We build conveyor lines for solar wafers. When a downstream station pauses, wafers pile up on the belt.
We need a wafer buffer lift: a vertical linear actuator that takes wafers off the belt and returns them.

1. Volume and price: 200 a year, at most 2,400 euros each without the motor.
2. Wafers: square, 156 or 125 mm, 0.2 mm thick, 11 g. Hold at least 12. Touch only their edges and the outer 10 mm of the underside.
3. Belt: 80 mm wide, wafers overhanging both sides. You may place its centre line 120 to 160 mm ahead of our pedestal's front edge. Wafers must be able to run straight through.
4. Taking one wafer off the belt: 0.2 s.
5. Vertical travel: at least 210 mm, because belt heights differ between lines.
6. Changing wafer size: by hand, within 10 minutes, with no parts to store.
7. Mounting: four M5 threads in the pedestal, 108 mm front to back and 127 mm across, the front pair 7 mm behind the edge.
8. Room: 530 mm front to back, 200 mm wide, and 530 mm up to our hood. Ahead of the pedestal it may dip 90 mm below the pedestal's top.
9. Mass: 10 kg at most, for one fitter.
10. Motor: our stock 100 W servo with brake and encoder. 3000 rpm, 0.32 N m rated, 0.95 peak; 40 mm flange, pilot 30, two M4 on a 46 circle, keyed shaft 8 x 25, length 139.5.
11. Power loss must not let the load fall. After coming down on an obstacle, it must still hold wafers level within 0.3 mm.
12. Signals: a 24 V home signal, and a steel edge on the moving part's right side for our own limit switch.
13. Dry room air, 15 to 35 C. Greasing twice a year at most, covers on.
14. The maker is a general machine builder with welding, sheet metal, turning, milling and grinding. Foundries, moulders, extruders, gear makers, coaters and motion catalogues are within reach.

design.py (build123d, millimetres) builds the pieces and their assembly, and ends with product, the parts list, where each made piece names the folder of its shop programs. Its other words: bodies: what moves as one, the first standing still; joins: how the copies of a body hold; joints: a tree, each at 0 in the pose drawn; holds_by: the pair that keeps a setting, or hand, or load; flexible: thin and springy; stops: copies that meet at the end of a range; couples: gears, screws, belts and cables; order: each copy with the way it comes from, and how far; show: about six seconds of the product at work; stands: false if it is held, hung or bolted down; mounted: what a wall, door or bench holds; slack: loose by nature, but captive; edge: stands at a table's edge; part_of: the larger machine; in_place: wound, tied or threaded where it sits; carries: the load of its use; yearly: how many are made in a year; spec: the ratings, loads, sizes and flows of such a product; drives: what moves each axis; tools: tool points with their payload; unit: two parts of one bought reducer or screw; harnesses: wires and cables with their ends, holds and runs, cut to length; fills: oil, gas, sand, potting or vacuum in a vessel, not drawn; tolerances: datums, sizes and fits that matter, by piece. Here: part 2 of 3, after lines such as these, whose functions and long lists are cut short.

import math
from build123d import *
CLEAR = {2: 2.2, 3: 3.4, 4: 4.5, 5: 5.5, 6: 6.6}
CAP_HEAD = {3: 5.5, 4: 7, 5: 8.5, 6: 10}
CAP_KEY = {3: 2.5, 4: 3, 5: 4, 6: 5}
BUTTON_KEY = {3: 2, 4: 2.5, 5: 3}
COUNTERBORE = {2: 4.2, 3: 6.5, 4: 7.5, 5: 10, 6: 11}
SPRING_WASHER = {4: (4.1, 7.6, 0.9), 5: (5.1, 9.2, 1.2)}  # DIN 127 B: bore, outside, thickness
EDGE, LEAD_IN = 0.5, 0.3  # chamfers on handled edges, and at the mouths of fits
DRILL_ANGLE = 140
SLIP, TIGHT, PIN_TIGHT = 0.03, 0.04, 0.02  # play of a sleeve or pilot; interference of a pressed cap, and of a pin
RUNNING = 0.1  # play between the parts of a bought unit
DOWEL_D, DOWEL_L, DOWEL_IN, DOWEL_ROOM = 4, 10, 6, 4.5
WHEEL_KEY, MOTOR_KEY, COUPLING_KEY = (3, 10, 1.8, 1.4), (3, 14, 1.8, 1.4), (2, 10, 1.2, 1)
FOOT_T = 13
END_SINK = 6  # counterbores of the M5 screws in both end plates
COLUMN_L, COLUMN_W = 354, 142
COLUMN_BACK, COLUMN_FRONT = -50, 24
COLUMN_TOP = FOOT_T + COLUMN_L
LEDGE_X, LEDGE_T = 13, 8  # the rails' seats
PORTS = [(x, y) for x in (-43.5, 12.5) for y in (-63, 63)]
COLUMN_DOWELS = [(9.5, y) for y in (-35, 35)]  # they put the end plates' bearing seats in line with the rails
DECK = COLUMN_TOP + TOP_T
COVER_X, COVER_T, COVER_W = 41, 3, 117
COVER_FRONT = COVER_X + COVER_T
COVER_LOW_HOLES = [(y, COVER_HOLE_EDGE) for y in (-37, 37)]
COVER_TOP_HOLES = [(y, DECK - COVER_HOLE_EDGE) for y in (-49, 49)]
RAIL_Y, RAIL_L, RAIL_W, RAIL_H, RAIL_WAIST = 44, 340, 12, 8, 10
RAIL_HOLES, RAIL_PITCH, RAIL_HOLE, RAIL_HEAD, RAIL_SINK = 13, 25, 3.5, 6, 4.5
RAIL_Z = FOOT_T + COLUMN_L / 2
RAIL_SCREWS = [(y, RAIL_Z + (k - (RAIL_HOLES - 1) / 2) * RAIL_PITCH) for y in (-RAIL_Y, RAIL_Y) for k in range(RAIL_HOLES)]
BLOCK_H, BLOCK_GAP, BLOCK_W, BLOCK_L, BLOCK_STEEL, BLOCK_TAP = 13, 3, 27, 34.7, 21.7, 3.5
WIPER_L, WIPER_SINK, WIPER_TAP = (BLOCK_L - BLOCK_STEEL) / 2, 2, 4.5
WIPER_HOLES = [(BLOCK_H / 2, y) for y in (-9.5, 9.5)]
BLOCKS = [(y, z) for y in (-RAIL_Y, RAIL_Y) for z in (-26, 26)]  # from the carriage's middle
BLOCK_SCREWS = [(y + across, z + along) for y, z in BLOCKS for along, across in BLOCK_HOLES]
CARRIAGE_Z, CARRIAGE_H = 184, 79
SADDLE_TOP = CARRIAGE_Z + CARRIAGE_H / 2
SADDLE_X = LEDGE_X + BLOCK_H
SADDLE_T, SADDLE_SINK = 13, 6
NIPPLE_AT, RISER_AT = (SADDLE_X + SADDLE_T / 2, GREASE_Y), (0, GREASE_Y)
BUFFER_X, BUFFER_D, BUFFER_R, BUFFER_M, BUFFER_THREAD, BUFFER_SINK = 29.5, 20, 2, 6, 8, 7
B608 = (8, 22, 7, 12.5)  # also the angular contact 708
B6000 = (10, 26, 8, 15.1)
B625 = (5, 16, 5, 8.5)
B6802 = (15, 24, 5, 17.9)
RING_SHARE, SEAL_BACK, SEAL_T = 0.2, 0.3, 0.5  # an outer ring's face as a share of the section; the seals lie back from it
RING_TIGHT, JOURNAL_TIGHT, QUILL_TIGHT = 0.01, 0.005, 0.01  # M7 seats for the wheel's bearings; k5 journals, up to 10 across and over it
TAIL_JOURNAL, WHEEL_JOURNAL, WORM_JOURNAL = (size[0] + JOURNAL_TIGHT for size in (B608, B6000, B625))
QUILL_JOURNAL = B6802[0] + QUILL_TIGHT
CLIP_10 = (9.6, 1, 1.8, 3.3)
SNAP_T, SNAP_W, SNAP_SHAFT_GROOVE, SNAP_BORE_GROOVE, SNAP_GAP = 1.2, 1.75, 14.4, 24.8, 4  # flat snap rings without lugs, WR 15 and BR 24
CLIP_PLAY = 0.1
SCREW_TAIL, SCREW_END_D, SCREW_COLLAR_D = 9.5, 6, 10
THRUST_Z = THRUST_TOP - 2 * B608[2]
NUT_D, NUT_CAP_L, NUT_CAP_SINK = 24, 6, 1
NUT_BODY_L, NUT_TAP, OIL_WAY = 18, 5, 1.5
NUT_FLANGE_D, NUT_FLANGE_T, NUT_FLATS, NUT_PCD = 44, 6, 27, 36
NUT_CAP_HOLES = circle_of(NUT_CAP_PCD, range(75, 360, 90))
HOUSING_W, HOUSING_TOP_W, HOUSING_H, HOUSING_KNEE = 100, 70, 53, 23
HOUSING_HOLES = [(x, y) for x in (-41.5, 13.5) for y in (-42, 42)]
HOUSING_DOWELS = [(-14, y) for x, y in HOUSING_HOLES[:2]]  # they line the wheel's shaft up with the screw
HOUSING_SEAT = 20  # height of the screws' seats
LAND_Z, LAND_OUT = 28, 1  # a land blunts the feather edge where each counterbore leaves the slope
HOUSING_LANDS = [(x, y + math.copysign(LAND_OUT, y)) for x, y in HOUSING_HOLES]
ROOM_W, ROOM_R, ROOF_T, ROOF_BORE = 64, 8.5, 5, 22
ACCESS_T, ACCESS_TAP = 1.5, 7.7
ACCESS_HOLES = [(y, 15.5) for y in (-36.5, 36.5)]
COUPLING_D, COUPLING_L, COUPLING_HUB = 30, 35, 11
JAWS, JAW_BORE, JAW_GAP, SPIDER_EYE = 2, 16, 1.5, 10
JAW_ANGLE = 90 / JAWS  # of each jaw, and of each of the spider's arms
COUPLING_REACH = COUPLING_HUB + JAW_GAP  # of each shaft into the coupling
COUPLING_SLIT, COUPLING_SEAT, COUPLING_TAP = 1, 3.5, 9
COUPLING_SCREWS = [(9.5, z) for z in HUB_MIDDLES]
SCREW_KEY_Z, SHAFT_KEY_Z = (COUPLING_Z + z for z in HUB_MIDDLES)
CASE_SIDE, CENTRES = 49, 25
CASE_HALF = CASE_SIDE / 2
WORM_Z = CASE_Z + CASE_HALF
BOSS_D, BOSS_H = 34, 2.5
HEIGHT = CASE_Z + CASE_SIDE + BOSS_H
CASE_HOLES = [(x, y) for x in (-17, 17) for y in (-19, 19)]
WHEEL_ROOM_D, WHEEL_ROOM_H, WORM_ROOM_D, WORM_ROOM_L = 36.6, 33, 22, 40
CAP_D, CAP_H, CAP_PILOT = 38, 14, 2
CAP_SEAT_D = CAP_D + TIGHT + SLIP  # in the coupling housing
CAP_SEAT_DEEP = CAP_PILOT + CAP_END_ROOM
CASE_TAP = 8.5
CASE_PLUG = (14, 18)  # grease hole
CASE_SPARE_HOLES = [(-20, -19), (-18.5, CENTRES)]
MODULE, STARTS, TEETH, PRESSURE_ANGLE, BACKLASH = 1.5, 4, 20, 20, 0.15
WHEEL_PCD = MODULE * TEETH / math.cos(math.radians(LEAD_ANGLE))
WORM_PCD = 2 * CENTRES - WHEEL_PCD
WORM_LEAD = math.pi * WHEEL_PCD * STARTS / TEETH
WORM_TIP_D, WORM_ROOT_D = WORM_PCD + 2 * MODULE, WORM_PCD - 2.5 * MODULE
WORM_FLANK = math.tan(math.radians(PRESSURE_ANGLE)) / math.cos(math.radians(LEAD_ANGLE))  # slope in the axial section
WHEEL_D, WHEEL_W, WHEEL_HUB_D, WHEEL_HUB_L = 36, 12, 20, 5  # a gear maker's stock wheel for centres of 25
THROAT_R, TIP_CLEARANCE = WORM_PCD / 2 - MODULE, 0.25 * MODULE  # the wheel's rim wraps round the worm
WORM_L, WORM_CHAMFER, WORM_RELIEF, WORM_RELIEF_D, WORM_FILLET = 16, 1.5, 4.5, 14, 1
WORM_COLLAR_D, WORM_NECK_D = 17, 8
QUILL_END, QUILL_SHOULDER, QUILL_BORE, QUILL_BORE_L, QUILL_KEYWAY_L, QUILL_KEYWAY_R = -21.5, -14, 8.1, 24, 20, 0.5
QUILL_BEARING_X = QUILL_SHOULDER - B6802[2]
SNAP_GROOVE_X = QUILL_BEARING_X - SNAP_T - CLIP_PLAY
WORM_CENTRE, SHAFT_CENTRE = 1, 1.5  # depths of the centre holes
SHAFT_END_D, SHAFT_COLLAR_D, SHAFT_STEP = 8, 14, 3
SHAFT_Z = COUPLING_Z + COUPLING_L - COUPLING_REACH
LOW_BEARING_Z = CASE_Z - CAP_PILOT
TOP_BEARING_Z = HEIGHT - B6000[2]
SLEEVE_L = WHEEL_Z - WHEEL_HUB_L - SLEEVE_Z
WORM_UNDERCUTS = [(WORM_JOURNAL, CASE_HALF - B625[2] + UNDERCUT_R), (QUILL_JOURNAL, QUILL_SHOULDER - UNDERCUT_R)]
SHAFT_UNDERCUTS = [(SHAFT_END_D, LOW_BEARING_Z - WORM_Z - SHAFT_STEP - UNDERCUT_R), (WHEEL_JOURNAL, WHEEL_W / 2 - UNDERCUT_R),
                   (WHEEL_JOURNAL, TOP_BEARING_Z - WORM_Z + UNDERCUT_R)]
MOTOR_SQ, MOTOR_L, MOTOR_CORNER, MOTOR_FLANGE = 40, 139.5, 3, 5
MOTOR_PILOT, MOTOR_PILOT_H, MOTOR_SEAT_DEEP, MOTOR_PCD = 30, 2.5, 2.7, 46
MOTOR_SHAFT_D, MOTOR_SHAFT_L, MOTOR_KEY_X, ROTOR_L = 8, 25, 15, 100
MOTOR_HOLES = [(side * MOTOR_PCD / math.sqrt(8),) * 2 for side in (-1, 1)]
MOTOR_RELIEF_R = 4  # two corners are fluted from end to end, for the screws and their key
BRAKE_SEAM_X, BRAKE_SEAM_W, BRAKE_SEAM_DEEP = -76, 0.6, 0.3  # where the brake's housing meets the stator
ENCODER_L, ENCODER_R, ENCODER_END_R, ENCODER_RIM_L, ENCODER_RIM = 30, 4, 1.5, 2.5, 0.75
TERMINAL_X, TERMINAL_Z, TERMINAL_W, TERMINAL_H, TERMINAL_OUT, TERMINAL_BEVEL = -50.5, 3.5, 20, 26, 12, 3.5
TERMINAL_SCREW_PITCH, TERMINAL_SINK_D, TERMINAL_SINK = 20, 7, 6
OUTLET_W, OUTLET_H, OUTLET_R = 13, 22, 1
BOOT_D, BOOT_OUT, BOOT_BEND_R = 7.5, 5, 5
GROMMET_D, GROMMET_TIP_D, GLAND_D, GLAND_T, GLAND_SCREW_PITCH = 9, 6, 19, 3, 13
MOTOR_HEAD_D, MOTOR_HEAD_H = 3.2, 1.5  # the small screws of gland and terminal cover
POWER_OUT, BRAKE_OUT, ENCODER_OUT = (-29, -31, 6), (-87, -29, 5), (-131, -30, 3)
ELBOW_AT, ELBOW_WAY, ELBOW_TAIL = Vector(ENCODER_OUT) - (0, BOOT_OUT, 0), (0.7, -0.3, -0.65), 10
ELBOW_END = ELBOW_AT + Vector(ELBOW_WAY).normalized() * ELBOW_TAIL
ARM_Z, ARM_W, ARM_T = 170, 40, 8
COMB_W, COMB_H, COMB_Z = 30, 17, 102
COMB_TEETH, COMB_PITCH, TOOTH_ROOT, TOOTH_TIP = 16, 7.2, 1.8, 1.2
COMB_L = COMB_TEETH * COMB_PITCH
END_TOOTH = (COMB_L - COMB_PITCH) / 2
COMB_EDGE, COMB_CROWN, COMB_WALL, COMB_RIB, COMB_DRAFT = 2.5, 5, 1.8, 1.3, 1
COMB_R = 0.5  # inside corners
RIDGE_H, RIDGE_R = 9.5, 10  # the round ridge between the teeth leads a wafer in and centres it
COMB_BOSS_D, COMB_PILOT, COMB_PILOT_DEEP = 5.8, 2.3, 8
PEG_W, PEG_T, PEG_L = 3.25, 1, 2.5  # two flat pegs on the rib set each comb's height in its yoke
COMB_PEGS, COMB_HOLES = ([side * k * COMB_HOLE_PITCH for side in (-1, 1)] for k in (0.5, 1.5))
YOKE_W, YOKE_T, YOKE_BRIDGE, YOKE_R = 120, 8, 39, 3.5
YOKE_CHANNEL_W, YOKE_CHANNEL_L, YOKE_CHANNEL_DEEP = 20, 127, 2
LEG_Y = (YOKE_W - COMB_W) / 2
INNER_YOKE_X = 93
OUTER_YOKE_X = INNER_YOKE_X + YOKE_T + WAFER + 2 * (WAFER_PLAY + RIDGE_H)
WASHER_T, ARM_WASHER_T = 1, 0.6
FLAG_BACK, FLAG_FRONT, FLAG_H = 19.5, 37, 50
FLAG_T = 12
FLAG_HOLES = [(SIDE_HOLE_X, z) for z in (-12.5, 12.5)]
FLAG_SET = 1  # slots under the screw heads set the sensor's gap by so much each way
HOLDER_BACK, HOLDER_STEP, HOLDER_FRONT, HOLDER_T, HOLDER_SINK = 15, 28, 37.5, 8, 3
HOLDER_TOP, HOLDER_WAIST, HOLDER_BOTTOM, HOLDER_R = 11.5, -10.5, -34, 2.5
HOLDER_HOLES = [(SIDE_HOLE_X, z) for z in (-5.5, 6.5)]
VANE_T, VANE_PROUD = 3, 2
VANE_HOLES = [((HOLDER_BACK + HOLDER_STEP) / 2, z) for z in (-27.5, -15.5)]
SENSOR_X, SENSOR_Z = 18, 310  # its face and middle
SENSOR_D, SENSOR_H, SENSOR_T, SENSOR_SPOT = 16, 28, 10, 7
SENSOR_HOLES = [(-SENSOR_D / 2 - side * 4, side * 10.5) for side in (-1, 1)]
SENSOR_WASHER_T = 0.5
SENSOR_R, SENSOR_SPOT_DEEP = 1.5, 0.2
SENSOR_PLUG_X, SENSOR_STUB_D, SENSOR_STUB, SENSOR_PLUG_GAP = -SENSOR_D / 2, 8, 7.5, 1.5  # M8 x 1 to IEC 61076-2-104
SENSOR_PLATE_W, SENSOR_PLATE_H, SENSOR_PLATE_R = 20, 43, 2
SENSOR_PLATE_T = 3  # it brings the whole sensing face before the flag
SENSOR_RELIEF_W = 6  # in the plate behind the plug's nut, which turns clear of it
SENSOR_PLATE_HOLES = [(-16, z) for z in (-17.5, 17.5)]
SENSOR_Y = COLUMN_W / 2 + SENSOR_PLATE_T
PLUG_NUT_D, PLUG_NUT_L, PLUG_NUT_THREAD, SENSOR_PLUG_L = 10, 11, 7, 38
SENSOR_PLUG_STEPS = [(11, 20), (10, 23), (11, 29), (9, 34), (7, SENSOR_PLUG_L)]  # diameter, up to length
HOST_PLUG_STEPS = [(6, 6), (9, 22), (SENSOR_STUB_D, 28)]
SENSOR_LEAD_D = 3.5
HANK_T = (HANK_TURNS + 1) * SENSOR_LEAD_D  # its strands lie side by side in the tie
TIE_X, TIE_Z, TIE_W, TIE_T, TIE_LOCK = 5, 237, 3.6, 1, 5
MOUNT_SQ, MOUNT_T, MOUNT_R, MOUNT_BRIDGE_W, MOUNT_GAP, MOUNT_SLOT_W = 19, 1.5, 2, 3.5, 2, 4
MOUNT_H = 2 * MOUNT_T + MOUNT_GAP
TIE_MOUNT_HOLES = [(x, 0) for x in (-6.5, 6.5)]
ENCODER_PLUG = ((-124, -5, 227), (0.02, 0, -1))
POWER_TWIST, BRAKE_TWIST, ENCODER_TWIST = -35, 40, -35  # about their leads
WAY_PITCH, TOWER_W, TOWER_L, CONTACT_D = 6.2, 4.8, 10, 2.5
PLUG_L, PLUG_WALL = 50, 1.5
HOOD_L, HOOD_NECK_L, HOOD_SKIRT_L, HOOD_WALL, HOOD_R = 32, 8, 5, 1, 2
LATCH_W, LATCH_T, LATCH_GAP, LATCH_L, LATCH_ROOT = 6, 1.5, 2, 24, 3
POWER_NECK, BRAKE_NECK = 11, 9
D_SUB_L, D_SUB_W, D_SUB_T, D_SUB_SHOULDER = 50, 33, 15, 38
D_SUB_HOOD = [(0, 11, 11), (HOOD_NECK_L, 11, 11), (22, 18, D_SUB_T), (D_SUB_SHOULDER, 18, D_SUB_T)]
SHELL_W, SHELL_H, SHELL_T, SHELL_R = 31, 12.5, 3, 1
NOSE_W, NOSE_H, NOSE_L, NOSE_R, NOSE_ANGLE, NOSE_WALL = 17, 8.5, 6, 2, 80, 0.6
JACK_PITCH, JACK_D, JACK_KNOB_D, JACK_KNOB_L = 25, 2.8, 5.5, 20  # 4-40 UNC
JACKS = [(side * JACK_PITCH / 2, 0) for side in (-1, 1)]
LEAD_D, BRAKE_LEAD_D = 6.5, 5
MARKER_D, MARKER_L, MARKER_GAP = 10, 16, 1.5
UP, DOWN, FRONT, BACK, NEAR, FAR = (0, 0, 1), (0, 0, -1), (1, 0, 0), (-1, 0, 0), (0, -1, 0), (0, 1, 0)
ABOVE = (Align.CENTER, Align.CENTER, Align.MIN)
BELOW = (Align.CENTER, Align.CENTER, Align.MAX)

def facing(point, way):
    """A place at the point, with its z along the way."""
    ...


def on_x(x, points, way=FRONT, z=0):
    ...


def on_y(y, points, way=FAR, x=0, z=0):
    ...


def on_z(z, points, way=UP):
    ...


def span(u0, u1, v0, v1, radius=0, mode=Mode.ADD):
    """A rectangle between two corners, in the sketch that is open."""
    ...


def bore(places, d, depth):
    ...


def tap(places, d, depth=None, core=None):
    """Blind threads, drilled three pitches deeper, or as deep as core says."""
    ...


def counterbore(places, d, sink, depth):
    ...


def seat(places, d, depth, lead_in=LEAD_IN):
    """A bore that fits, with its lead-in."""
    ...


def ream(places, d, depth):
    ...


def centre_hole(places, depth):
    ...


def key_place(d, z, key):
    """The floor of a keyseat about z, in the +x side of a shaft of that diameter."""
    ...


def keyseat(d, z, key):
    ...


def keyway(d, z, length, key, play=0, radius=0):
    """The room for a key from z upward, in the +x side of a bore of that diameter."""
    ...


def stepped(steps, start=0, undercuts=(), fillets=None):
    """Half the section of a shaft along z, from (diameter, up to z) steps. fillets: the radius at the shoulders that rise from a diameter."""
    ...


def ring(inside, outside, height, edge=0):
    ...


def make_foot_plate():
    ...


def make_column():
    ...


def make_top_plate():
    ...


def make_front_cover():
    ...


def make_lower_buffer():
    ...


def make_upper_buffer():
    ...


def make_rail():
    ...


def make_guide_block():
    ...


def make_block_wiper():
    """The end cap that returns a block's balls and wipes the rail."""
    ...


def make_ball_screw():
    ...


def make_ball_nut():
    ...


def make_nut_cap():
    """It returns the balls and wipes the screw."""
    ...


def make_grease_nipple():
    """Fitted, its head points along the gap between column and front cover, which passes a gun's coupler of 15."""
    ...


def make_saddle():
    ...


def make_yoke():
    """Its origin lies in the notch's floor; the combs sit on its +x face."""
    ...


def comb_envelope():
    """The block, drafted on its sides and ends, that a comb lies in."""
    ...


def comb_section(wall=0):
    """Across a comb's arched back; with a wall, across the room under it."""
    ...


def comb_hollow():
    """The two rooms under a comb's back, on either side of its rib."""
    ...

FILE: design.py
def comb_pilots():
    """The holes that a comb's screws cut their threads in."""
    with BuildPart() as pilots:
        with BuildSketch(Plane.YZ):
            with Locations(*[(0, z) for z in COMB_HOLES]):
                Circle(COMB_PILOT / 2)
        extrude(amount=COMB_PILOT_DEEP)
        fillet(pilots.edges().group_by(Axis.X)[-1], COMB_R)
    return pilots.part


def make_comb():
    """Its back lies on x = 0. The teeth taper, so that a wafer lies on its edges only."""
    with BuildPart() as comb:
        extrude(comb_section(), amount=COMB_L / 2, both=True)
        with BuildSketch() as ridge:
            with Locations((RIDGE_H - RIDGE_R, 0)):
                Circle(RIDGE_R)
            split(bisect_by=Plane.YZ)
            add(comb_section())
            fillet([v for v in ridge.vertices() if COMB_EDGE + COMB_R < v.X < COMB_CROWN], COMB_WALL)
        extrude(amount=END_TOOTH, both=True)
        with BuildSketch(Plane.XZ):
            with GridLocations(0, COMB_PITCH, 1, COMB_TEETH):
                Polygon((COMB_WALL, -TOOTH_ROOT / 2), (COMB_H, -TOOTH_TIP / 2), (COMB_H, TOOTH_TIP / 2), (COMB_WALL, TOOTH_ROOT / 2), align=None)
        extrude(amount=COMB_W / 2, both=True)
        fillet(comb.edges().filter_by(GeomType.ELLIPSE), COMB_R)
        add(comb_envelope(), mode=Mode.INTERSECT)
        add(comb_hollow(), mode=Mode.SUBTRACT)
        add(comb_pilots(), mode=Mode.SUBTRACT)
        with BuildSketch(Plane.ZY):  # pegs
            with Locations(*[(z, 0) for z in COMB_PEGS]):
                SlotOverall(PEG_W, PEG_T)
        extrude(amount=PEG_L)
        chamfer(comb.edges().group_by(Axis.X)[0], LEAD_IN)
    return comb.part


def make_home_flag():
    """Ferritic, which an inductive sensor sees from further off than austenitic steel."""
    with BuildPart() as flag:
        with BuildSketch(Plane.XZ):
            span(FLAG_BACK, FLAG_FRONT, -FLAG_H / 2, FLAG_H / 2)
            with Locations(*FLAG_HOLES):
                SlotCenterToCenter(2 * FLAG_SET, CLEAR[3], mode=Mode.SUBTRACT)
        extrude(amount=-FLAG_T)
    return flag.part


def make_vane_holder():
    with BuildPart() as holder:
        with BuildSketch(Plane.XZ) as outline:
            Polygon((HOLDER_BACK, HOLDER_BOTTOM), (HOLDER_STEP, HOLDER_BOTTOM), (HOLDER_STEP, HOLDER_WAIST),
                    (HOLDER_FRONT, HOLDER_WAIST), (HOLDER_FRONT, HOLDER_TOP), (HOLDER_BACK, HOLDER_TOP), align=None)
            fillet(outline.vertices().group_by(Axis.Y)[1], HOLDER_R)
        extrude(amount=HOLDER_T)
        with BuildSketch(Plane.XZ):  # the vane's rebate
            span(HOLDER_BACK, HOLDER_FRONT, HOLDER_BOTTOM, HOLDER_WAIST)
        extrude(amount=VANE_T, mode=Mode.SUBTRACT)
        counterbore(on_y(-HOLDER_T, HOLDER_HOLES + VANE_HOLES, NEAR), 3, HOLDER_SINK, HOLDER_T)
    return holder.part


def make_limit_vane():
    with BuildPart() as vane:
        with BuildSketch(Plane.XZ):
            span(HOLDER_BACK - VANE_PROUD, HOLDER_STEP, HOLDER_BOTTOM, HOLDER_WAIST)
            with Locations(*VANE_HOLES):
                Circle(3 / 2, mode=Mode.SUBTRACT)
        extrude(amount=VANE_T)
    return vane.part


# ======== Head

def housing_outline():
    side = [(HOUSING_W / 2, 0), (HOUSING_W / 2, HOUSING_KNEE), (HOUSING_TOP_W / 2, HOUSING_H)]
    return [*side, *[(-y, z) for y, z in reversed(side)]]


def make_coupling_housing():
    with BuildPart() as housing:
        with BuildSketch(Plane.YZ.offset(COLUMN_BACK)):
            Polygon(*housing_outline(), align=None)
        extrude(amount=CASE_HALF - COLUMN_BACK)
        with BuildSketch():  # the coupling's room, open to the front
            span(-ROOM_W / 2, CASE_HALF + 2 * ROOM_R, -ROOM_W / 2, ROOM_W / 2, ROOM_R)
        extrude(amount=HOUSING_H - ROOF_T, mode=Mode.SUBTRACT)
        seat([(0, 0, HOUSING_H)], CAP_SEAT_D, CAP_SEAT_DEEP)
        bore([(0, 0, HOUSING_H)], ROOF_BORE, ROOF_T)
        bore(on_z(HOUSING_H, CASE_HOLES), CLEAR[4], ROOF_T)
        counterbore(on_z(HOUSING_H, HOUSING_HOLES), 5, HOUSING_H - HOUSING_SEAT, HOUSING_H)
        bore(on_z(HOUSING_H, HOUSING_LANDS), COUNTERBORE[5], HOUSING_H - LAND_Z)
        tap(on_x(CASE_HALF, ACCESS_HOLES), 5, ACCESS_TAP)
        ream(on_z(0, HOUSING_DOWELS, DOWN), DOWEL_D + SLIP, DOWEL_ROOM)
    return housing.part


def make_access_cover():
    with BuildPart() as cover:
        with BuildSketch(Plane.YZ):
            Polygon(*housing_outline(), align=None)
            with Locations(*ACCESS_HOLES):
                Circle(CLEAR[5] / 2, mode=Mode.SUBTRACT)
        extrude(amount=ACCESS_T)
    return cover.part


def make_gear_case():
    worm_axis, pilot_floor = [(CENTRES, CASE_HALF)], MOTOR_SEAT_DEEP - CASE_HALF
    with BuildPart() as case:
        with BuildSketch() as outline:
            span(-CASE_HALF, CASE_HALF, -CASE_HALF, CENTRES + CASE_HALF)
            chamfer(outline.vertices(), EDGE)
        extrude(amount=CASE_SIDE)
        Cylinder(BOSS_D / 2, CASE_SIDE + BOSS_H, align=ABOVE)
        seat([(0, 0, CASE_SIDE + BOSS_H)], B6000[1] - RING_TIGHT, CASE_SIDE)
        bore(on_z(0, [(0, 0)], DOWN), WHEEL_ROOM_D, WHEEL_ROOM_H)
        seat(on_z(0, [(0, 0)], DOWN), CAP_D, CAP_H - CAP_PILOT)
        seat(on_x(-CASE_HALF, worm_axis, BACK), MOTOR_PILOT, MOTOR_SEAT_DEEP)  # 40 servo flange
        bore(on_x(-CASE_HALF, worm_axis, BACK), WORM_ROOM_D, WORM_ROOM_L)
        seat(on_x(pilot_floor, worm_axis, BACK), B6802[1], QUILL_SHOULDER - pilot_floor)  # the quill's bearing, H7
        bore(on_x(QUILL_BEARING_X, worm_axis), SNAP_BORE_GROOVE, QUILL_BEARING_X - SNAP_GROOVE_X)
        seat(on_x(CASE_HALF, worm_axis), B625[1], CASE_HALF)  # the front bearing floats, H7
        tap(on_x(-CASE_HALF, [(CENTRES + y, z) for y, z in MOTOR_HOLES], BACK, CASE_HALF), 4)  # the lower one runs through, and the cap closes it
        tap(on_z(0, CASE_HOLES, DOWN), 4, CASE_TAP)
        tap(on_z(CASE_SIDE, [CASE_PLUG]), 3, core=CASE_HALF)
        tap(on_z(CASE_SIDE, CASE_SPARE_HOLES), 3)
    return case.part


def make_bearing_cap():
    with BuildPart() as cap:
        add(ring(ROOF_BORE, CAP_D + TIGHT, CAP_H, LEAD_IN))
        seat(on_z(0, [(0, 0)], DOWN), B6000[1], B6000[2])  # JS7; it closes to M7 on the bearing as the cap is pressed into the case
    return cap.part


def make_wheel_shaft():
    """Its origin lies at the wheel's middle. The journals are k5, the wheel's bore on them H7."""
    journal, clip_z = WHEEL_JOURNAL, LOW_BEARING_Z - WORM_Z
    with BuildPart() as shaft:
        revolve(stepped([(SHAFT_END_D, clip_z - SHAFT_STEP), (journal, clip_z - CLIP_10[1] - CLIP_PLAY), (CLIP_10[0], clip_z),
                         (journal, WHEEL_W / 2), (SHAFT_COLLAR_D, TOP_BEARING_Z - WORM_Z), (journal, HEIGHT - WORM_Z)], SHAFT_Z - WORM_Z, SHAFT_UNDERCUTS))
        ends = shaft.edges().filter_by(GeomType.CIRCLE).sort_by(Axis.Z)
        chamfer([ends[0], ends[-1]], EDGE)
        add(keyseat(B6000[0], 0, WHEEL_KEY), mode=Mode.SUBTRACT)
        add(keyseat(SHAFT_END_D, SHAFT_KEY_Z - WORM_Z, COUPLING_KEY), mode=Mode.SUBTRACT)
        centre_hole([facing((0, 0, HEIGHT - WORM_Z), UP), facing((0, 0, SHAFT_Z - WORM_Z), DOWN)], SHAFT_CENTRE)
    return shaft.part


def make_wheel_sleeve():
    return ring(B6000[0] + SLIP, SHAFT_COLLAR_D, SLEEVE_L, LEAD_IN)


def worm_gap(d):
    """Width of the worm's groove, along its axis, at that diameter."""
    return WORM_LEAD / STARTS / 2 + (d - WORM_PCD) * WORM_FLANK


def wheel_root(z):
    """The radius of the wheel's root, at z from its middle."""
    return CENTRES - math.sqrt((WORM_TIP_D / 2 + TIP_CLEARANCE) ** 2 - z ** 2)


def wheel_flank(radius, z, side):
    """How far round the wheel, from the middle of a tooth gap, the worm's thread reaches as it rolls through, at that radius and z."""
    reach, angles = math.acos(wheel_root(z) / radius), []
    for turn in (reach * k / 100 for k in range(-100, 101)):
        x, y = radius * math.sin(turn), CENTRES - radius * math.cos(turn)
        thick = WORM_LEAD / STARTS - worm_gap(2 * math.hypot(y, z)) + BACKLASH
        advance = x - side * thick / 2 + WORM_LEAD * math.atan2(z, y) / math.tau
        angles.append(turn - 2 * advance / WHEEL_PCD)
    return max(angles) if side > 0 else min(angles)


def wheel_gap():
    """One tooth gap, toward +y. It is the worm's envelope, so the flanks touch along lines."""
    def at(radius, angle):
        return Vector(radius * math.sin(angle), radius * math.cos(angle))

    with BuildPart() as gap:
        for z in ((WHEEL_W + EDGE) * k / 8 for k in range(-4, 5)):
            foot = wheel_root(z) + TIP_CLEARANCE
            radii = [foot + (WHEEL_D / 2 + EDGE - foot) * k / 7 for k in range(8)]
            left, right = ([at(r, wheel_flank(r, z, side)) for r in radii] for side in (-1, 1))
            with BuildSketch(Plane.XY.offset(WHEEL_W / 2 + z)):
                with BuildLine():
                    add([Edge.make_spline(flank, parameters=range(len(radii))) for flank in (left, right)])
                    SagittaArc(left[0], right[0], -TIP_CLEARANCE)
                    Line(right[-1], left[-1])
                make_face()
        loft()
    return gap.part


def make_worm_wheel():
    """Throated and hobbed, with its hub below z = 0."""
    gap = wheel_gap()
    with BuildPart() as wheel:
        Cylinder(WHEEL_D / 2, WHEEL_W, align=ABOVE)
        chamfer(wheel.edges().filter_by(GeomType.CIRCLE), EDGE)
        with Locations((0, 0, WHEEL_W / 2)):
            Torus(CENTRES, THROAT_R, mode=Mode.SUBTRACT)
        for k in range(TEETH):
            add(gap, rotation=(0, 0, 360 * (k + 0.5) / TEETH), mode=Mode.SUBTRACT)
        Cylinder(WHEEL_HUB_D / 2, WHEEL_HUB_L, align=BELOW)
        chamfer(wheel.edges().sort_by(Axis.Z)[0], EDGE)
        seat([facing((0, 0, -WHEEL_HUB_L), DOWN), facing((0, 0, WHEEL_W), UP)], WHEEL_JOURNAL, WHEEL_W, EDGE)
        add(keyway(B6000[0], -WHEEL_HUB_L, WHEEL_HUB_L + WHEEL_W, WHEEL_KEY), mode=Mode.SUBTRACT)
    return wheel.part


def make_worm():
    """Along z, its origin at the middle of the thread. It runs in two bearings of its own, and takes only torque from the motor's key."""
    start, floor, r = -0.625 * WORM_LEAD, QUILL_END + QUILL_BORE_L, QUILL_BORE / 2
    gap = [(d / 2, worm_gap(d) / 2) for d in (WORM_ROOT_D, WORM_TIP_D + EDGE)]
    with BuildPart() as groove:
        with BuildLine():
            Helix(WORM_LEAD, -2 * start, WORM_PCD / 2, center=(0, 0, start))
        with BuildSketch(Plane.XZ):
            Polygon(*[(x, start - w) for x, w in gap], *[(x, start + w) for x, w in reversed(gap)], align=None)
        sweep(is_frenet=True)
    with BuildPart() as worm:
        revolve(stepped([(QUILL_JOURNAL, SNAP_GROOVE_X), (SNAP_SHAFT_GROOVE, QUILL_BEARING_X), (QUILL_JOURNAL, QUILL_SHOULDER),
                         (WORM_COLLAR_D, -WORM_L / 2 - WORM_RELIEF), (WORM_RELIEF_D, -WORM_L / 2), (WORM_TIP_D, WORM_L / 2),
                         (WORM_NECK_D, CASE_HALF - B625[2]), (WORM_JOURNAL, CASE_HALF)], QUILL_END, WORM_UNDERCUTS,
                        {WORM_RELIEF_D: WORM_FILLET, WORM_NECK_D: WORM_FILLET}))
        ends = worm.edges().filter_by(GeomType.CIRCLE).sort_by(Axis.Z)
        chamfer([ends[0], ends[-1]], LEAD_IN)
        chamfer(worm.edges().filter_by(GeomType.CIRCLE).sort_by(SortBy.RADIUS)[-2:], WORM_CHAMFER)
        for k in range(STARTS):
            add(groove.part, rotation=(0, 0, 360 * (k / STARTS + start / WORM_LEAD)), mode=Mode.SUBTRACT)
        with BuildSketch(Plane.XZ):  # the bore ends in the drill's point
            Polygon((0, QUILL_END), (r, QUILL_END), (r, floor), (0, floor + r / math.tan(math.radians(DRILL_ANGLE / 2))), align=None)
        revolve(mode=Mode.SUBTRACT)
        seat(on_z(QUILL_END, [(0, 0)], DOWN), QUILL_BORE, LEAD_IN)
        add(keyway(QUILL_BORE, QUILL_END, QUILL_KEYWAY_L, MOTOR_KEY, SLIP, QUILL_KEYWAY_R), mode=Mode.SUBTRACT)
        centre_hole([(0, 0, CASE_HALF)], WORM_CENTRE)
    return worm.part


def jaws(angle):
    """Across one hub's jaws, the first at that angle."""
    half = COUPLING_D * math.tan(math.radians(JAW_ANGLE / 2))
    with BuildSketch() as section:
        with PolarLocations(0, JAWS, angle):
            Polygon((0, 0), (COUPLING_D, -half), (COUPLING_D, half), align=None)
        Circle(COUPLING_D / 2, mode=Mode.INTERSECT)
        Circle(JAW_BORE / 2, mode=Mode.SUBTRACT)
    return section.sketch


def coupling_hub(d, screw, angle):
    """Where it stands in the coupling: the hub about its clamp screw's height, the jaws toward the middle."""
    middle = screw[1]
    way = math.copysign(1, COUPLING_L / 2 - middle)
    with BuildPart() as hub:
        with Locations((0, 0, middle)):
            Cylinder(COUPLING_D / 2, COUPLING_HUB)
            Cylinder(d / 2, COUPLING_HUB, mode=Mode.SUBTRACT)
        with Locations((0, COUPLING_D / 4, middle)):
            Box(COUPLING_SLIT, COUPLING_D / 2, COUPLING_HUB, mode=Mode.SUBTRACT)
        add(keyway(d, middle - COUPLING_HUB / 2, COUPLING_HUB, COUPLING_KEY), mode=Mode.SUBTRACT)
        with BuildSketch(Plane.XY.offset(middle + way * COUPLING_HUB / 2)):
            add(jaws(angle))
        extrude(amount=way * (COUPLING_L - COUPLING_HUB - COUPLING_REACH))
        bore(on_x(COUPLING_D / 2, [screw]), 3, COUPLING_D)
        counterbore(on_x(COUPLING_D / 2, [screw]), 3, COUPLING_D / 2 - COUPLING_SEAT, COUPLING_D / 2)
    return hub.part

def make_coupling():
    return coupling_hub(SCREW_END_D, COUPLING_SCREWS[0], JAW_ANGLE)


def make_coupling_upper_hub():
    return coupling_hub(SHAFT_END_D, COUPLING_SCREWS[1], -JAW_ANGLE)


def make_coupling_spider():
    with BuildPart() as spider:
        with BuildSketch(Plane.XY.offset(COUPLING_REACH)):
            Circle(COUPLING_D / 2 - EDGE)
            Circle(SPIDER_EYE / 2, mode=Mode.SUBTRACT)
            add([jaws(JAW_ANGLE), jaws(-JAW_ANGLE)], mode=Mode.SUBTRACT)
        extrude(amount=COUPLING_L - 2 * COUPLING_REACH)
    return spider.part


def make_motor():
    """Its flange lies on x = 0, the body toward -x, the leads toward -y."""
    side, seam = -MOTOR_SQ / 2, ENCODER_L - MOTOR_L
    boot = (TERMINAL_X, side - BOOT_OUT, POWER_OUT[2])

    def pair(x, out, z, pitch):
        return on_y(side - out, [(x, z - pitch / 2), (x, z + pitch / 2)], NEAR)

    with BuildPart() as motor:
        with BuildSketch(Plane.YZ) as section:
            Rectangle(MOTOR_SQ, MOTOR_SQ)
            chamfer(section.vertices(), MOTOR_CORNER)
        extrude(amount=seam)
        with BuildSketch(Plane.YZ.offset(BRAKE_SEAM_X)):
            add(section.sketch_local)
            offset(amount=-BRAKE_SEAM_DEEP, mode=Mode.SUBTRACT)
        extrude(amount=-BRAKE_SEAM_W, mode=Mode.SUBTRACT)
        with BuildSketch(Plane.YZ.offset(seam)):  # encoder cover
            RectangleRounded(MOTOR_SQ, MOTOR_SQ, ENCODER_R)
        extrude(amount=-ENCODER_L)
        fillet(motor.edges().group_by(Axis.X)[0], ENCODER_END_R)
        with BuildSketch(Plane.YZ.offset(seam)):  # its rim
            RectangleRounded(MOTOR_SQ + 2 * ENCODER_RIM, MOTOR_SQ + 2 * ENCODER_RIM, ENCODER_R)
        extrude(amount=-ENCODER_RIM_L)
        bore(on_x(0, MOTOR_HOLES), CLEAR[4], MOTOR_FLANGE)
        with BuildSketch(Plane.YZ.offset(-MOTOR_FLANGE)):
            for y, z in MOTOR_HOLES:
                inner = y - math.copysign(MOTOR_RELIEF_R, y)
                span(inner, 2 * y, inner, 2 * z, MOTOR_RELIEF_R)
        extrude(amount=-MOTOR_L, mode=Mode.SUBTRACT)
        with Locations(facing((0, 0, 0), FRONT)):
            Cylinder((MOTOR_PILOT - SLIP) / 2, MOTOR_PILOT_H, align=ABOVE)
        with Locations((TERMINAL_X, side - TERMINAL_OUT / 2, TERMINAL_Z)):  # power terminal cover
            Box(TERMINAL_W, TERMINAL_OUT, TERMINAL_H)
        chamfer(motor.edges().filter_by(Axis.X).group_by(Axis.Y)[0], TERMINAL_BEVEL)
        bore(pair(TERMINAL_X, TERMINAL_OUT, TERMINAL_Z, TERMINAL_SCREW_PITCH), TERMINAL_SINK_D, TERMINAL_SINK)
        with BuildSketch(Plane.XZ.offset(-side)):  # encoder lead's outlet
            with Locations(ENCODER_OUT[::2]):
                RectangleRounded(OUTLET_W, OUTLET_H, OUTLET_R)
        extrude(amount=side - ENCODER_OUT[1])
        with BuildLine():  # the elbow boot that takes the power lead out of the terminal cover
            FilletPolyline(boot, (POWER_OUT[0], *boot[1:]), POWER_OUT, radius=BOOT_BEND_R)
        with BuildSketch(Plane(origin=boot, z_dir=FRONT)):
            Circle(BOOT_D / 2)
        sweep()
        with BuildLine():  # the encoder lead's elbow
            FilletPolyline(ENCODER_OUT, ELBOW_AT, ELBOW_END, radius=BOOT_BEND_R)
        with BuildSketch(Plane(origin=ENCODER_OUT, z_dir=NEAR)):
            Circle(BOOT_D / 2)
        sweep()
        with Locations(*on_y(side, [BRAKE_OUT[::2]], NEAR)):  # brake lead's gland
            Cone(GLAND_D / 2, GLAND_D / 2 - OUTLET_R, GLAND_T, align=ABOVE)
            Cone(GROMMET_D / 2, GROMMET_TIP_D / 2, side - BRAKE_OUT[1], align=ABOVE)
        with Locations(*pair(TERMINAL_X, TERMINAL_OUT - TERMINAL_SINK, TERMINAL_Z, TERMINAL_SCREW_PITCH),
                       *pair(BRAKE_OUT[0], GLAND_T, BRAKE_OUT[2], GLAND_SCREW_PITCH)):
            Cylinder(MOTOR_HEAD_D / 2, MOTOR_HEAD_H, align=ABOVE)
        bore(on_x(MOTOR_PILOT_H, [(0, 0)]), MOTOR_SHAFT_D + RUNNING, ROTOR_L + MOTOR_PILOT_H + RUNNING)
    return motor.part


def make_motor_shaft():
    """Along z, the flange's face on z = 0."""
    with BuildPart() as shaft:
        revolve(stepped([(MOTOR_SHAFT_D, MOTOR_SHAFT_L)], -ROTOR_L))
        chamfer(shaft.edges().sort_by(Axis.Z)[-1], LEAD_IN)
        add(keyseat(MOTOR_SHAFT_D, MOTOR_KEY_X, MOTOR_KEY), mode=Mode.SUBTRACT)
    return shaft.part


# ======== Plugs and sensor

def hood(rows):
    """A plug's hood along z, through rows of (z, width, thickness)."""
    with BuildPart() as part:
        for z, width, thick in rows:
            with BuildSketch(Plane.XY.offset(z)):
                RectangleRounded(width, thick, HOOD_R)
        loft(ruled=True)
    return part.part


def latching_plug(columns, rows, neck):
    """Along z from the lead's entry, its latch toward +y."""
    width, thick = (count * WAY_PITCH + 2 * PLUG_WALL for count in (columns, rows))
    skirt, tip, lever = (width + 2 * HOOD_WALL, thick + 2 * HOOD_WALL), PLUG_L + TOWER_L, thick / 2 + LATCH_GAP
    with BuildPart() as plug:
        add(hood([(0, neck, neck), (HOOD_NECK_L, neck, neck), (HOOD_L - HOOD_SKIRT_L, *skirt), (HOOD_L, *skirt)]))
        with BuildSketch(Plane.XY.offset(TIE_T)):  # the strap that grips the lead, and its lock
            RectangleRounded(neck + 2 * TIE_T, neck + 2 * TIE_T, HOOD_R + TIE_T)
            span(-TIE_LOCK / 2, TIE_LOCK / 2, 0, neck / 2 + TIE_LOCK)
        extrude(amount=TIE_W)
        with Locations((0, 0, HOOD_L)):
            Box(width, thick, PLUG_L - HOOD_L, align=ABOVE)
        with BuildSketch(Plane.XY.offset(PLUG_L)):  # a tower round each contact
            with GridLocations(WAY_PITCH, WAY_PITCH, columns, rows):
                Rectangle(TOWER_W, TOWER_W)
                Circle(CONTACT_D / 2, mode=Mode.SUBTRACT)
        extrude(amount=TOWER_L)
        with BuildSketch(Plane.YZ):  # the latch: root, lever and barb
            span(0, lever, PLUG_L - 2 * LATCH_ROOT, PLUG_L - LATCH_ROOT)
            span(lever, lever + LATCH_T, tip - LATCH_L, tip)
            Polygon((lever, tip), (lever - LATCH_T, tip - LATCH_ROOT), (lever, tip - LATCH_ROOT), align=None)
        extrude(amount=LATCH_W / 2, both=True)
    return plug.part


def make_power_plug():
    return latching_plug(3, 2, POWER_NECK)


def make_brake_plug():
    return latching_plug(2, 1, BRAKE_NECK)


def make_encoder_plug():
    with BuildPart() as plug:
        add(hood(D_SUB_HOOD))
        with BuildSketch(Plane.XY.offset(D_SUB_SHOULDER)):
            RectangleRounded(D_SUB_W, D_SUB_T, HOOD_R)
        extrude(amount=D_SUB_L - D_SUB_SHOULDER)
        bore(on_z(D_SUB_L, JACKS), JACK_D + RUNNING, D_SUB_L - D_SUB_SHOULDER)
    return plug.part


def make_encoder_plug_shell():
    with BuildPart() as shell:
        with BuildSketch():
            RectangleRounded(SHELL_W, SHELL_H, SHELL_R)
        extrude(amount=SHELL_T)
        with BuildSketch(Plane.XY.offset(SHELL_T)) as nose:
            Trapezoid(NOSE_W, NOSE_H, NOSE_ANGLE)
            fillet(nose.vertices(), NOSE_R)
            offset(amount=-NOSE_WALL, mode=Mode.SUBTRACT)
        extrude(amount=NOSE_L)
        bore(on_z(SHELL_T, JACKS), JACK_D + RUNNING, SHELL_T)
    return shell.part


def make_plug_jack():
    """The captive thumb screw that locks a D-sub plug to its socket."""
    with BuildPart() as jack:
        revolve(stepped([(JACK_KNOB_D, 0), (JACK_D, D_SUB_L - D_SUB_SHOULDER + SHELL_T + NOSE_L)], -JACK_KNOB_L))
        chamfer(jack.edges().filter_by(GeomType.CIRCLE).sort_by(Axis.Z)[0], EDGE)
    return jack.part


def make_lead_marker():  # one bore for all three, although the brake's lead is thinner
    return ring(LEAD_D, MARKER_D, MARKER_L)


def make_sensor_plate():
    with BuildPart() as plate:
        with BuildSketch(Plane.XZ):
            span(-SENSOR_PLATE_W, 0, -SENSOR_PLATE_H / 2, SENSOR_PLATE_H / 2, SENSOR_PLATE_R)
            with Locations(*SENSOR_PLATE_HOLES):
                Circle(CLEAR[3] / 2, mode=Mode.SUBTRACT)
            with Locations(*SENSOR_HOLES):
                Circle(3 / 2, mode=Mode.SUBTRACT)
            with Locations((SENSOR_PLUG_X, -SENSOR_PLATE_H / 2)):
                SlotOverall(SENSOR_PLATE_H - SENSOR_H, SENSOR_RELIEF_W, rotation=90, mode=Mode.SUBTRACT)
        extrude(amount=-SENSOR_PLATE_T)
    return plate.part


def make_home_sensor():
    """It looks to +x from its face on x = 0."""
    with BuildPart() as sensor:
        with BuildSketch(Plane.XZ):
            span(-SENSOR_D, 0, -SENSOR_H / 2, SENSOR_H / 2, SENSOR_R)
            with Locations(*SENSOR_HOLES):
                Circle(CLEAR[3] / 2, mode=Mode.SUBTRACT)
        extrude(amount=-SENSOR_T)
        bore(on_x(0, [(SENSOR_T / 2, SENSOR_H / 2 - SENSOR_SPOT)]), SENSOR_SPOT, SENSOR_SPOT_DEEP)  # sensing face
        with Locations((SENSOR_PLUG_X, SENSOR_T / 2, -SENSOR_H / 2)):
            Cylinder(SENSOR_STUB_D / 2, SENSOR_STUB, align=BELOW)
    return sensor.part


def make_sensor_plug_nut():
    with BuildPart() as nut:
        Cylinder(PLUG_NUT_D / 2, PLUG_NUT_L, align=ABOVE)
        chamfer(nut.edges().filter_by(GeomType.CIRCLE), LEAD_IN)
        Cylinder(SENSOR_STUB_D / 2, PLUG_NUT_THREAD, align=ABOVE, mode=Mode.SUBTRACT)
    return nut.part


def make_sensor_plug():
    with BuildPart() as plug:
        revolve(stepped(SENSOR_PLUG_STEPS, PLUG_NUT_L))
    return plug.part


def make_host_plug():
    with BuildPart() as plug:
        revolve(stepped(HOST_PLUG_STEPS))
    return plug.part


def make_tie_mount():
    with BuildPart() as mount:
        with BuildSketch(Plane.XZ):
            RectangleRounded(MOUNT_SQ, MOUNT_SQ, MOUNT_R)
            with Locations(*TIE_MOUNT_HOLES):
                Circle(CLEAR[3] / 2, mode=Mode.SUBTRACT)
        extrude(amount=-MOUNT_T)
        with BuildSketch(Plane.YZ):  # the bridge that the tie passes under
            span(MOUNT_T, MOUNT_H, -MOUNT_SLOT_W / 2 - MOUNT_T, MOUNT_SLOT_W / 2 + MOUNT_T)
            span(MOUNT_T, MOUNT_T + MOUNT_GAP, -MOUNT_SLOT_W / 2, MOUNT_SLOT_W / 2, mode=Mode.SUBTRACT)
        extrude(amount=MOUNT_BRIDGE_W / 2, both=True)
    return mount.part


def make_cable_tie():
    """Drawn tight round the mount's bridge and the hank's strands; its origin lies on the bridge."""
    last = HANK_T - SENSOR_LEAD_D / 2
    with BuildSketch() as held:
        span(-MOUNT_BRIDGE_W / 2, MOUNT_BRIDGE_W / 2, -MOUNT_T, last)
        with Locations((0, last)):
            Circle(SENSOR_LEAD_D / 2)
    with BuildPart() as tie:
        with BuildSketch():
            add(held.sketch)
            offset(amount=TIE_T)
            add(held.sketch, mode=Mode.SUBTRACT)
        extrude(amount=TIE_W / 2, both=True)
        with BuildSketch():  # its lock
            span(-TIE_LOCK / 2, TIE_LOCK / 2, HANK_T + TIE_T / 2, HANK_T + TIE_LOCK)
        extrude(amount=TIE_LOCK / 2, both=True)
    return tie.part


# ======== Standard parts

def shank(d, length):
    with BuildPart() as part:
        Cylinder(d / 2, length, align=BELOW)
        chamfer(part.edges().sort_by(Axis.Z)[0], 0.12 * d)
    return part.part


def make_cap_screw(d, length):
    with BuildPart() as screw:
        Cylinder(CAP_HEAD[d] / 2, d, align=ABOVE)
        chamfer(screw.edges().sort_by(Axis.Z)[-1], 0.1 * d)
        add(shank(d, length))
        with BuildSketch(Plane.XY.offset(d)):
            RegularPolygon(CAP_KEY[d] / 2, 6, major_radius=False)
        extrude(amount=-0.55 * d, mode=Mode.SUBTRACT)
    return screw.part


def make_button_screw(d, length):
    r, h = 0.95 * d, 0.55 * d
    with BuildPart() as screw:
        with BuildSketch(Plane.XZ):
            with BuildLine():
                Polyline((0.4 * r, h), (0, h), (0, 0), (r, 0), (r, 0.15 * h))
                ThreePointArc((r, 0.15 * h), (0.75 * r, 0.68 * h), (0.4 * r, h))
            make_face()
        revolve()
        add(shank(d, length))
        with BuildSketch(Plane.XY.offset(h)):
            RegularPolygon(BUTTON_KEY[d] / 2, 6, major_radius=False)
        extrude(amount=-0.6 * h, mode=Mode.SUBTRACT)
    return screw.part


def make_set_screw(d, length):
    with BuildPart() as screw:
        add(shank(d, length))
        with BuildSketch():
            RegularPolygon(d / 4, 6, major_radius=False)
        extrude(amount=-0.65 * d, mode=Mode.SUBTRACT)
    return screw.part


def pan_screw(d, length, head, high, taper):
    """Cross recessed; taper is the length of its point."""
    with BuildPart() as screw:
        with BuildSketch(Plane.XZ):
            Polygon((0, -length), ((d - taper) / 2, -length), (d / 2, taper - length), (d / 2, 0), (head / 2, 0), (head / 2, high), (0, high), align=None)
        revolve()
        fillet(screw.edges().filter_by(GeomType.CIRCLE).sort_by(Axis.Z)[-1], 0.4 * high)
        with BuildSketch(Plane.XY.offset(high)):
            Rectangle(d, d / 4)
            Rectangle(d / 4, d)
        extrude(amount=-high / 2, mode=Mode.SUBTRACT)
    return screw.part


def make_comb_screw():
    return pan_screw(d=2.9, length=13, head=5.5, high=2.4, taper=2.3)


def make_end_cap_screw():
    return pan_screw(d=2, length=8, head=4, high=1.6, taper=0.3)


def make_dowel():
    with BuildPart() as dowel:
        Cylinder(DOWEL_D / 2, DOWEL_L, align=ABOVE)
        chamfer(dowel.edges().filter_by(GeomType.CIRCLE), LEAD_IN)
    return dowel.part


def make_key(size):
    width, length, _, _ = size
    with BuildPart() as key:
        with BuildSketch():
            SlotOverall(length, width)
        extrude(amount=width)
        chamfer(key.edges().filter_by(Plane.XY), 0.16)
    return key.part


def make_spring_washer(d):
    with BuildPart() as washer:
        add(ring(*SPRING_WASHER[d]))
        Box(d, 0.5, SPRING_WASHER[d][2], align=(Align.MIN, Align.CENTER, Align.MIN), mode=Mode.SUBTRACT)
    return washer.part


def make_arm_washer():
    return ring(5.3, 9, ARM_WASHER_T)


def make_clamp_washer():
    return ring(5.3, 15, WASHER_T)


def make_sensor_washer():
    return ring(3.2, 7, SENSOR_WASHER_T)


def make_inner_ring(size):
    inside, outside, width, shoulder = size
    return ring(inside, shoulder, width)


def seal_diameter(size):
    inside, outside, width, shoulder = size
    return outside - RING_SHARE * (outside - inside)


def make_outer_ring(size):
    inside, outside, width, shoulder = size
    with BuildPart() as outer:
        add(ring(shoulder + RUNNING, outside, width))
        bore([facing((0, 0, 0), DOWN), facing((0, 0, width), UP)], seal_diameter(size), SEAL_BACK + SEAL_T)
    return outer.part


def make_bearing_seal(size):
    """It sits in the outer ring, and its lip rubs on the inner one."""
    inside, outside, width, shoulder = size
    return ring(shoulder, seal_diameter(size), SEAL_T)


def make_snap_ring(inside):
    with BuildPart() as snap:
        add(ring(inside, inside + 2 * SNAP_W, SNAP_T))
        Box(inside, SNAP_GAP, SNAP_T, align=(Align.MIN, Align.CENTER, Align.MIN), mode=Mode.SUBTRACT)
    return snap.part


def make_circlip(size):
    groove, thick, width, lug = size
    with BuildPart() as clip:
        with BuildSketch():
            with Locations((0, 0.2 * width)):
                Circle(groove / 2 + 0.8 * width)
            span(-2.2 * width, 2.2 * width, -groove, -0.3 * groove)
            Circle(groove / 2 + lug, mode=Mode.INTERSECT)
            Circle(groove / 2, mode=Mode.SUBTRACT)
            span(-0.6 * width, 0.6 * width, -groove, 0, mode=Mode.SUBTRACT)
            with Locations((0, -groove / 2 - 0.4 * lug)):
                with GridLocations(2.8 * width, 0, 2, 1):
                    Circle(0.4 * width, mode=Mode.SUBTRACT)
        extrude(amount=thick)
    return clip.part


# ======== Places of the copies

def hanging(plug, twist=0):
    point, way = plug
    return Location(Plane(origin=point, x_dir=Vector(FAR).cross(Vector(way)), z_dir=way)) * Rot(Z=twist)


def seal_places(size, *bearings):
    return [place * Location((0, 0, z)) for place in bearings for z in (SEAL_BACK, size[2] - SEAL_BACK - SEAL_T)]


def marker_place(plug):
    return hanging(plug) * Location((0, 0, -MARKER_L - MARKER_GAP))


D_SUB_PLACE = hanging(ENCODER_PLUG, ENCODER_TWIST)
BLOCK_PLACES = [Location((LEDGE_X, y, CARRIAGE_Z + z)) for y, z in BLOCKS]
WIPER_PLACES = [block * Rot(X=turn) * Location((0, 0, BLOCK_STEEL / 2)) for block in BLOCK_PLACES for turn in (0, 180)]
MOTOR_AT = Vector(-CASE_HALF, CENTRES, WORM_Z)
WORM_PLACE = Location(Plane(origin=(0, CENTRES, WORM_Z), x_dir=FAR, z_dir=FRONT))
ROTOR_PLACE, SNAP_PLACE, QUILL_BEARING_PLACE, WORM_BEARING_PLACE = (
    WORM_PLACE * Location((0, 0, x)) for x in (-CASE_HALF, QUILL_BEARING_X - SNAP_T, QUILL_BEARING_X, CASE_HALF - B625[2]))
COUPLING_KEY_PLACES = [key_place(SCREW_END_D, SCREW_KEY_Z, COUPLING_KEY), key_place(SHAFT_END_D, SHAFT_KEY_Z, COUPLING_KEY)]
YOKE_PLACES = [Location((INNER_YOKE_X, 0, ARM_Z)), Location((OUTER_YOKE_X, 0, ARM_Z), (0, 0, 180))]
COMB_PLACES = [yoke * Location((YOKE_T / 2, y, COMB_Z - ARM_Z)) for yoke in YOKE_PLACES for y in (-LEG_Y, LEG_Y)]
COMB_SCREW_PLACES = [comb * facing((YOKE_CHANNEL_DEEP - YOKE_T, 0, z), BACK) for comb in COMB_PLACES for z in COMB_HOLES]
NUT_CAP_PLACES = [Location((0, 0, SADDLE_TOP + NUT_FLANGE_T)), Location((0, 0, SADDLE_TOP - NUT_BODY_L), (180, 0, 0))]
CLAMPS = [(INNER_YOKE_X, 0), (OUTER_YOKE_X, 0)]
THRUST_PLACES = [Location((0, 0, THRUST_Z + k * B608[2])) for k in range(2)]
WHEEL_BEARING_PLACES = [Location((0, 0, z)) for z in (LOW_BEARING_Z, TOP_BEARING_Z)]
SENSOR_PLUG_AT = Vector(SENSOR_X + SENSOR_PLUG_X, SENSOR_Y + SENSOR_T / 2, SENSOR_Z - SENSOR_H / 2 - SENSOR_PLUG_GAP)
TIE_AT = Vector(TIE_X, COLUMN_W / 2 + MOUNT_H, TIE_Z)

if __name__ == "__main__":
    rail, guide_block, yoke, comb, comb_screw = make_rail(), make_guide_block(), make_yoke(), make_comb(), make_comb_screw()
    m3x5, m3x10, m3x12, m3x14, m3x18 = (make_cap_screw(3, length) for length in (5, 10, 12, 14, 18))
    m4x12, m4x14, m6x12 = make_cap_screw(4, 12), make_cap_screw(4, 14), make_cap_screw(6, 12)
    m5x14, m5x16, m5x20, m5x25, m5x30 = (make_cap_screw(5, length) for length in (14, 16, 20, 25, 30))
    button_m3x8, button_m5x8 = make_button_screw(3, 8), make_button_screw(5, 8)
    motor_washer, spring_washer, arm_washer = make_spring_washer(4), make_spring_washer(5), make_arm_washer()
    clamp_washer, sensor_washer, dowel = make_clamp_washer(), make_sensor_washer(), make_dowel()
    nut_cap, block_wiper, end_cap_screw = make_nut_cap(), make_block_wiper(), make_end_cap_screw()
    plug_jack, lead_marker = make_plug_jack(), make_lead_marker()
    inner_608, outer_608, inner_6000, outer_6000 = make_inner_ring(B608), make_outer_ring(B608), make_inner_ring(B6000), make_outer_ring(B6000)
    seal_608, seal_6000, seal_625, seal_6802 = (make_bearing_seal(size) for size in (B608, B6000, B625, B6802))
    coupling_key = make_key(COUPLING_KEY)

    assembly = Compound(children=[
        Location((0, 0, 0)) * make_foot_plate(),  # Foot plate-1
        Location((0, 0, FOOT_T)) * make_column(),  # Column-1
        Location((0, 0, COLUMN_TOP)) * make_top_plate(),  # Top plate-1
        Location((COVER_X, 0, 0)) * make_front_cover(),  # Front cover-1
        *[place * dowel for place in on_z(FOOT_T + DOWEL_IN, COLUMN_DOWELS, DOWN) + on_z(COLUMN_TOP - DOWEL_IN, COLUMN_DOWELS)],  # Column dowel
        *[place * m5x16 for place in on_z(END_SINK, PORTS, DOWN)],  # Foot screw
        *[place * m5x20 for place in on_z(DECK - END_SINK, PORTS)],  # Top screw
        *[place * button_m3x8 for place in on_x(COVER_FRONT, COVER_LOW_HOLES + COVER_TOP_HOLES)],  # Cover screw
        Location((BUFFER_X, 0, FOOT_T)) * make_lower_buffer(),  # Lower buffer-1
        facing((BUFFER_X, 0, BUFFER_SINK), DOWN) * m6x12,  # Buffer screw-1
        facing((BUFFER_X, 0, COLUMN_TOP), DOWN) * make_upper_buffer(),  # Upper buffer-1

        *[Location((LEDGE_X, y, RAIL_Z)) * rail for y in (-RAIL_Y, RAIL_Y)],  # Rail
        *[place * m3x10 for place in on_x(LEDGE_X + RAIL_H - RAIL_SINK, RAIL_SCREWS)],  # Rail screw
        *[place * guide_block for place in BLOCK_PLACES],  # Guide block
        *[place * block_wiper for place in WIPER_PLACES],  # Block wiper
        *[wiper * place * end_cap_screw for wiper in WIPER_PLACES for place in on_z(WIPER_L - WIPER_SINK, WIPER_HOLES)],  # Wiper screw
        Location((0, 0, CARRIAGE_Z)) * make_saddle(),  # Saddle-1
        *[place * m3x10 for place in on_x(SADDLE_X + SADDLE_T - SADDLE_SINK, BLOCK_SCREWS, z=CARRIAGE_Z)],  # Block screw
        Location((0, 0, 0)) * make_ball_screw(),  # Ball screw-1
        Location((0, 0, SADDLE_TOP)) * make_ball_nut(),  # Ball nut-1
        *[place * nut_cap for place in NUT_CAP_PLACES],  # Nut cap
        *[cap * place * end_cap_screw for cap in NUT_CAP_PLACES for place in on_z(NUT_CAP_L - NUT_CAP_SINK, NUT_CAP_HOLES)],  # Nut cap screw
        Location((*NIPPLE_AT, SADDLE_TOP), (0, 0, 90)) * make_grease_nipple(),  # Grease nipple-1
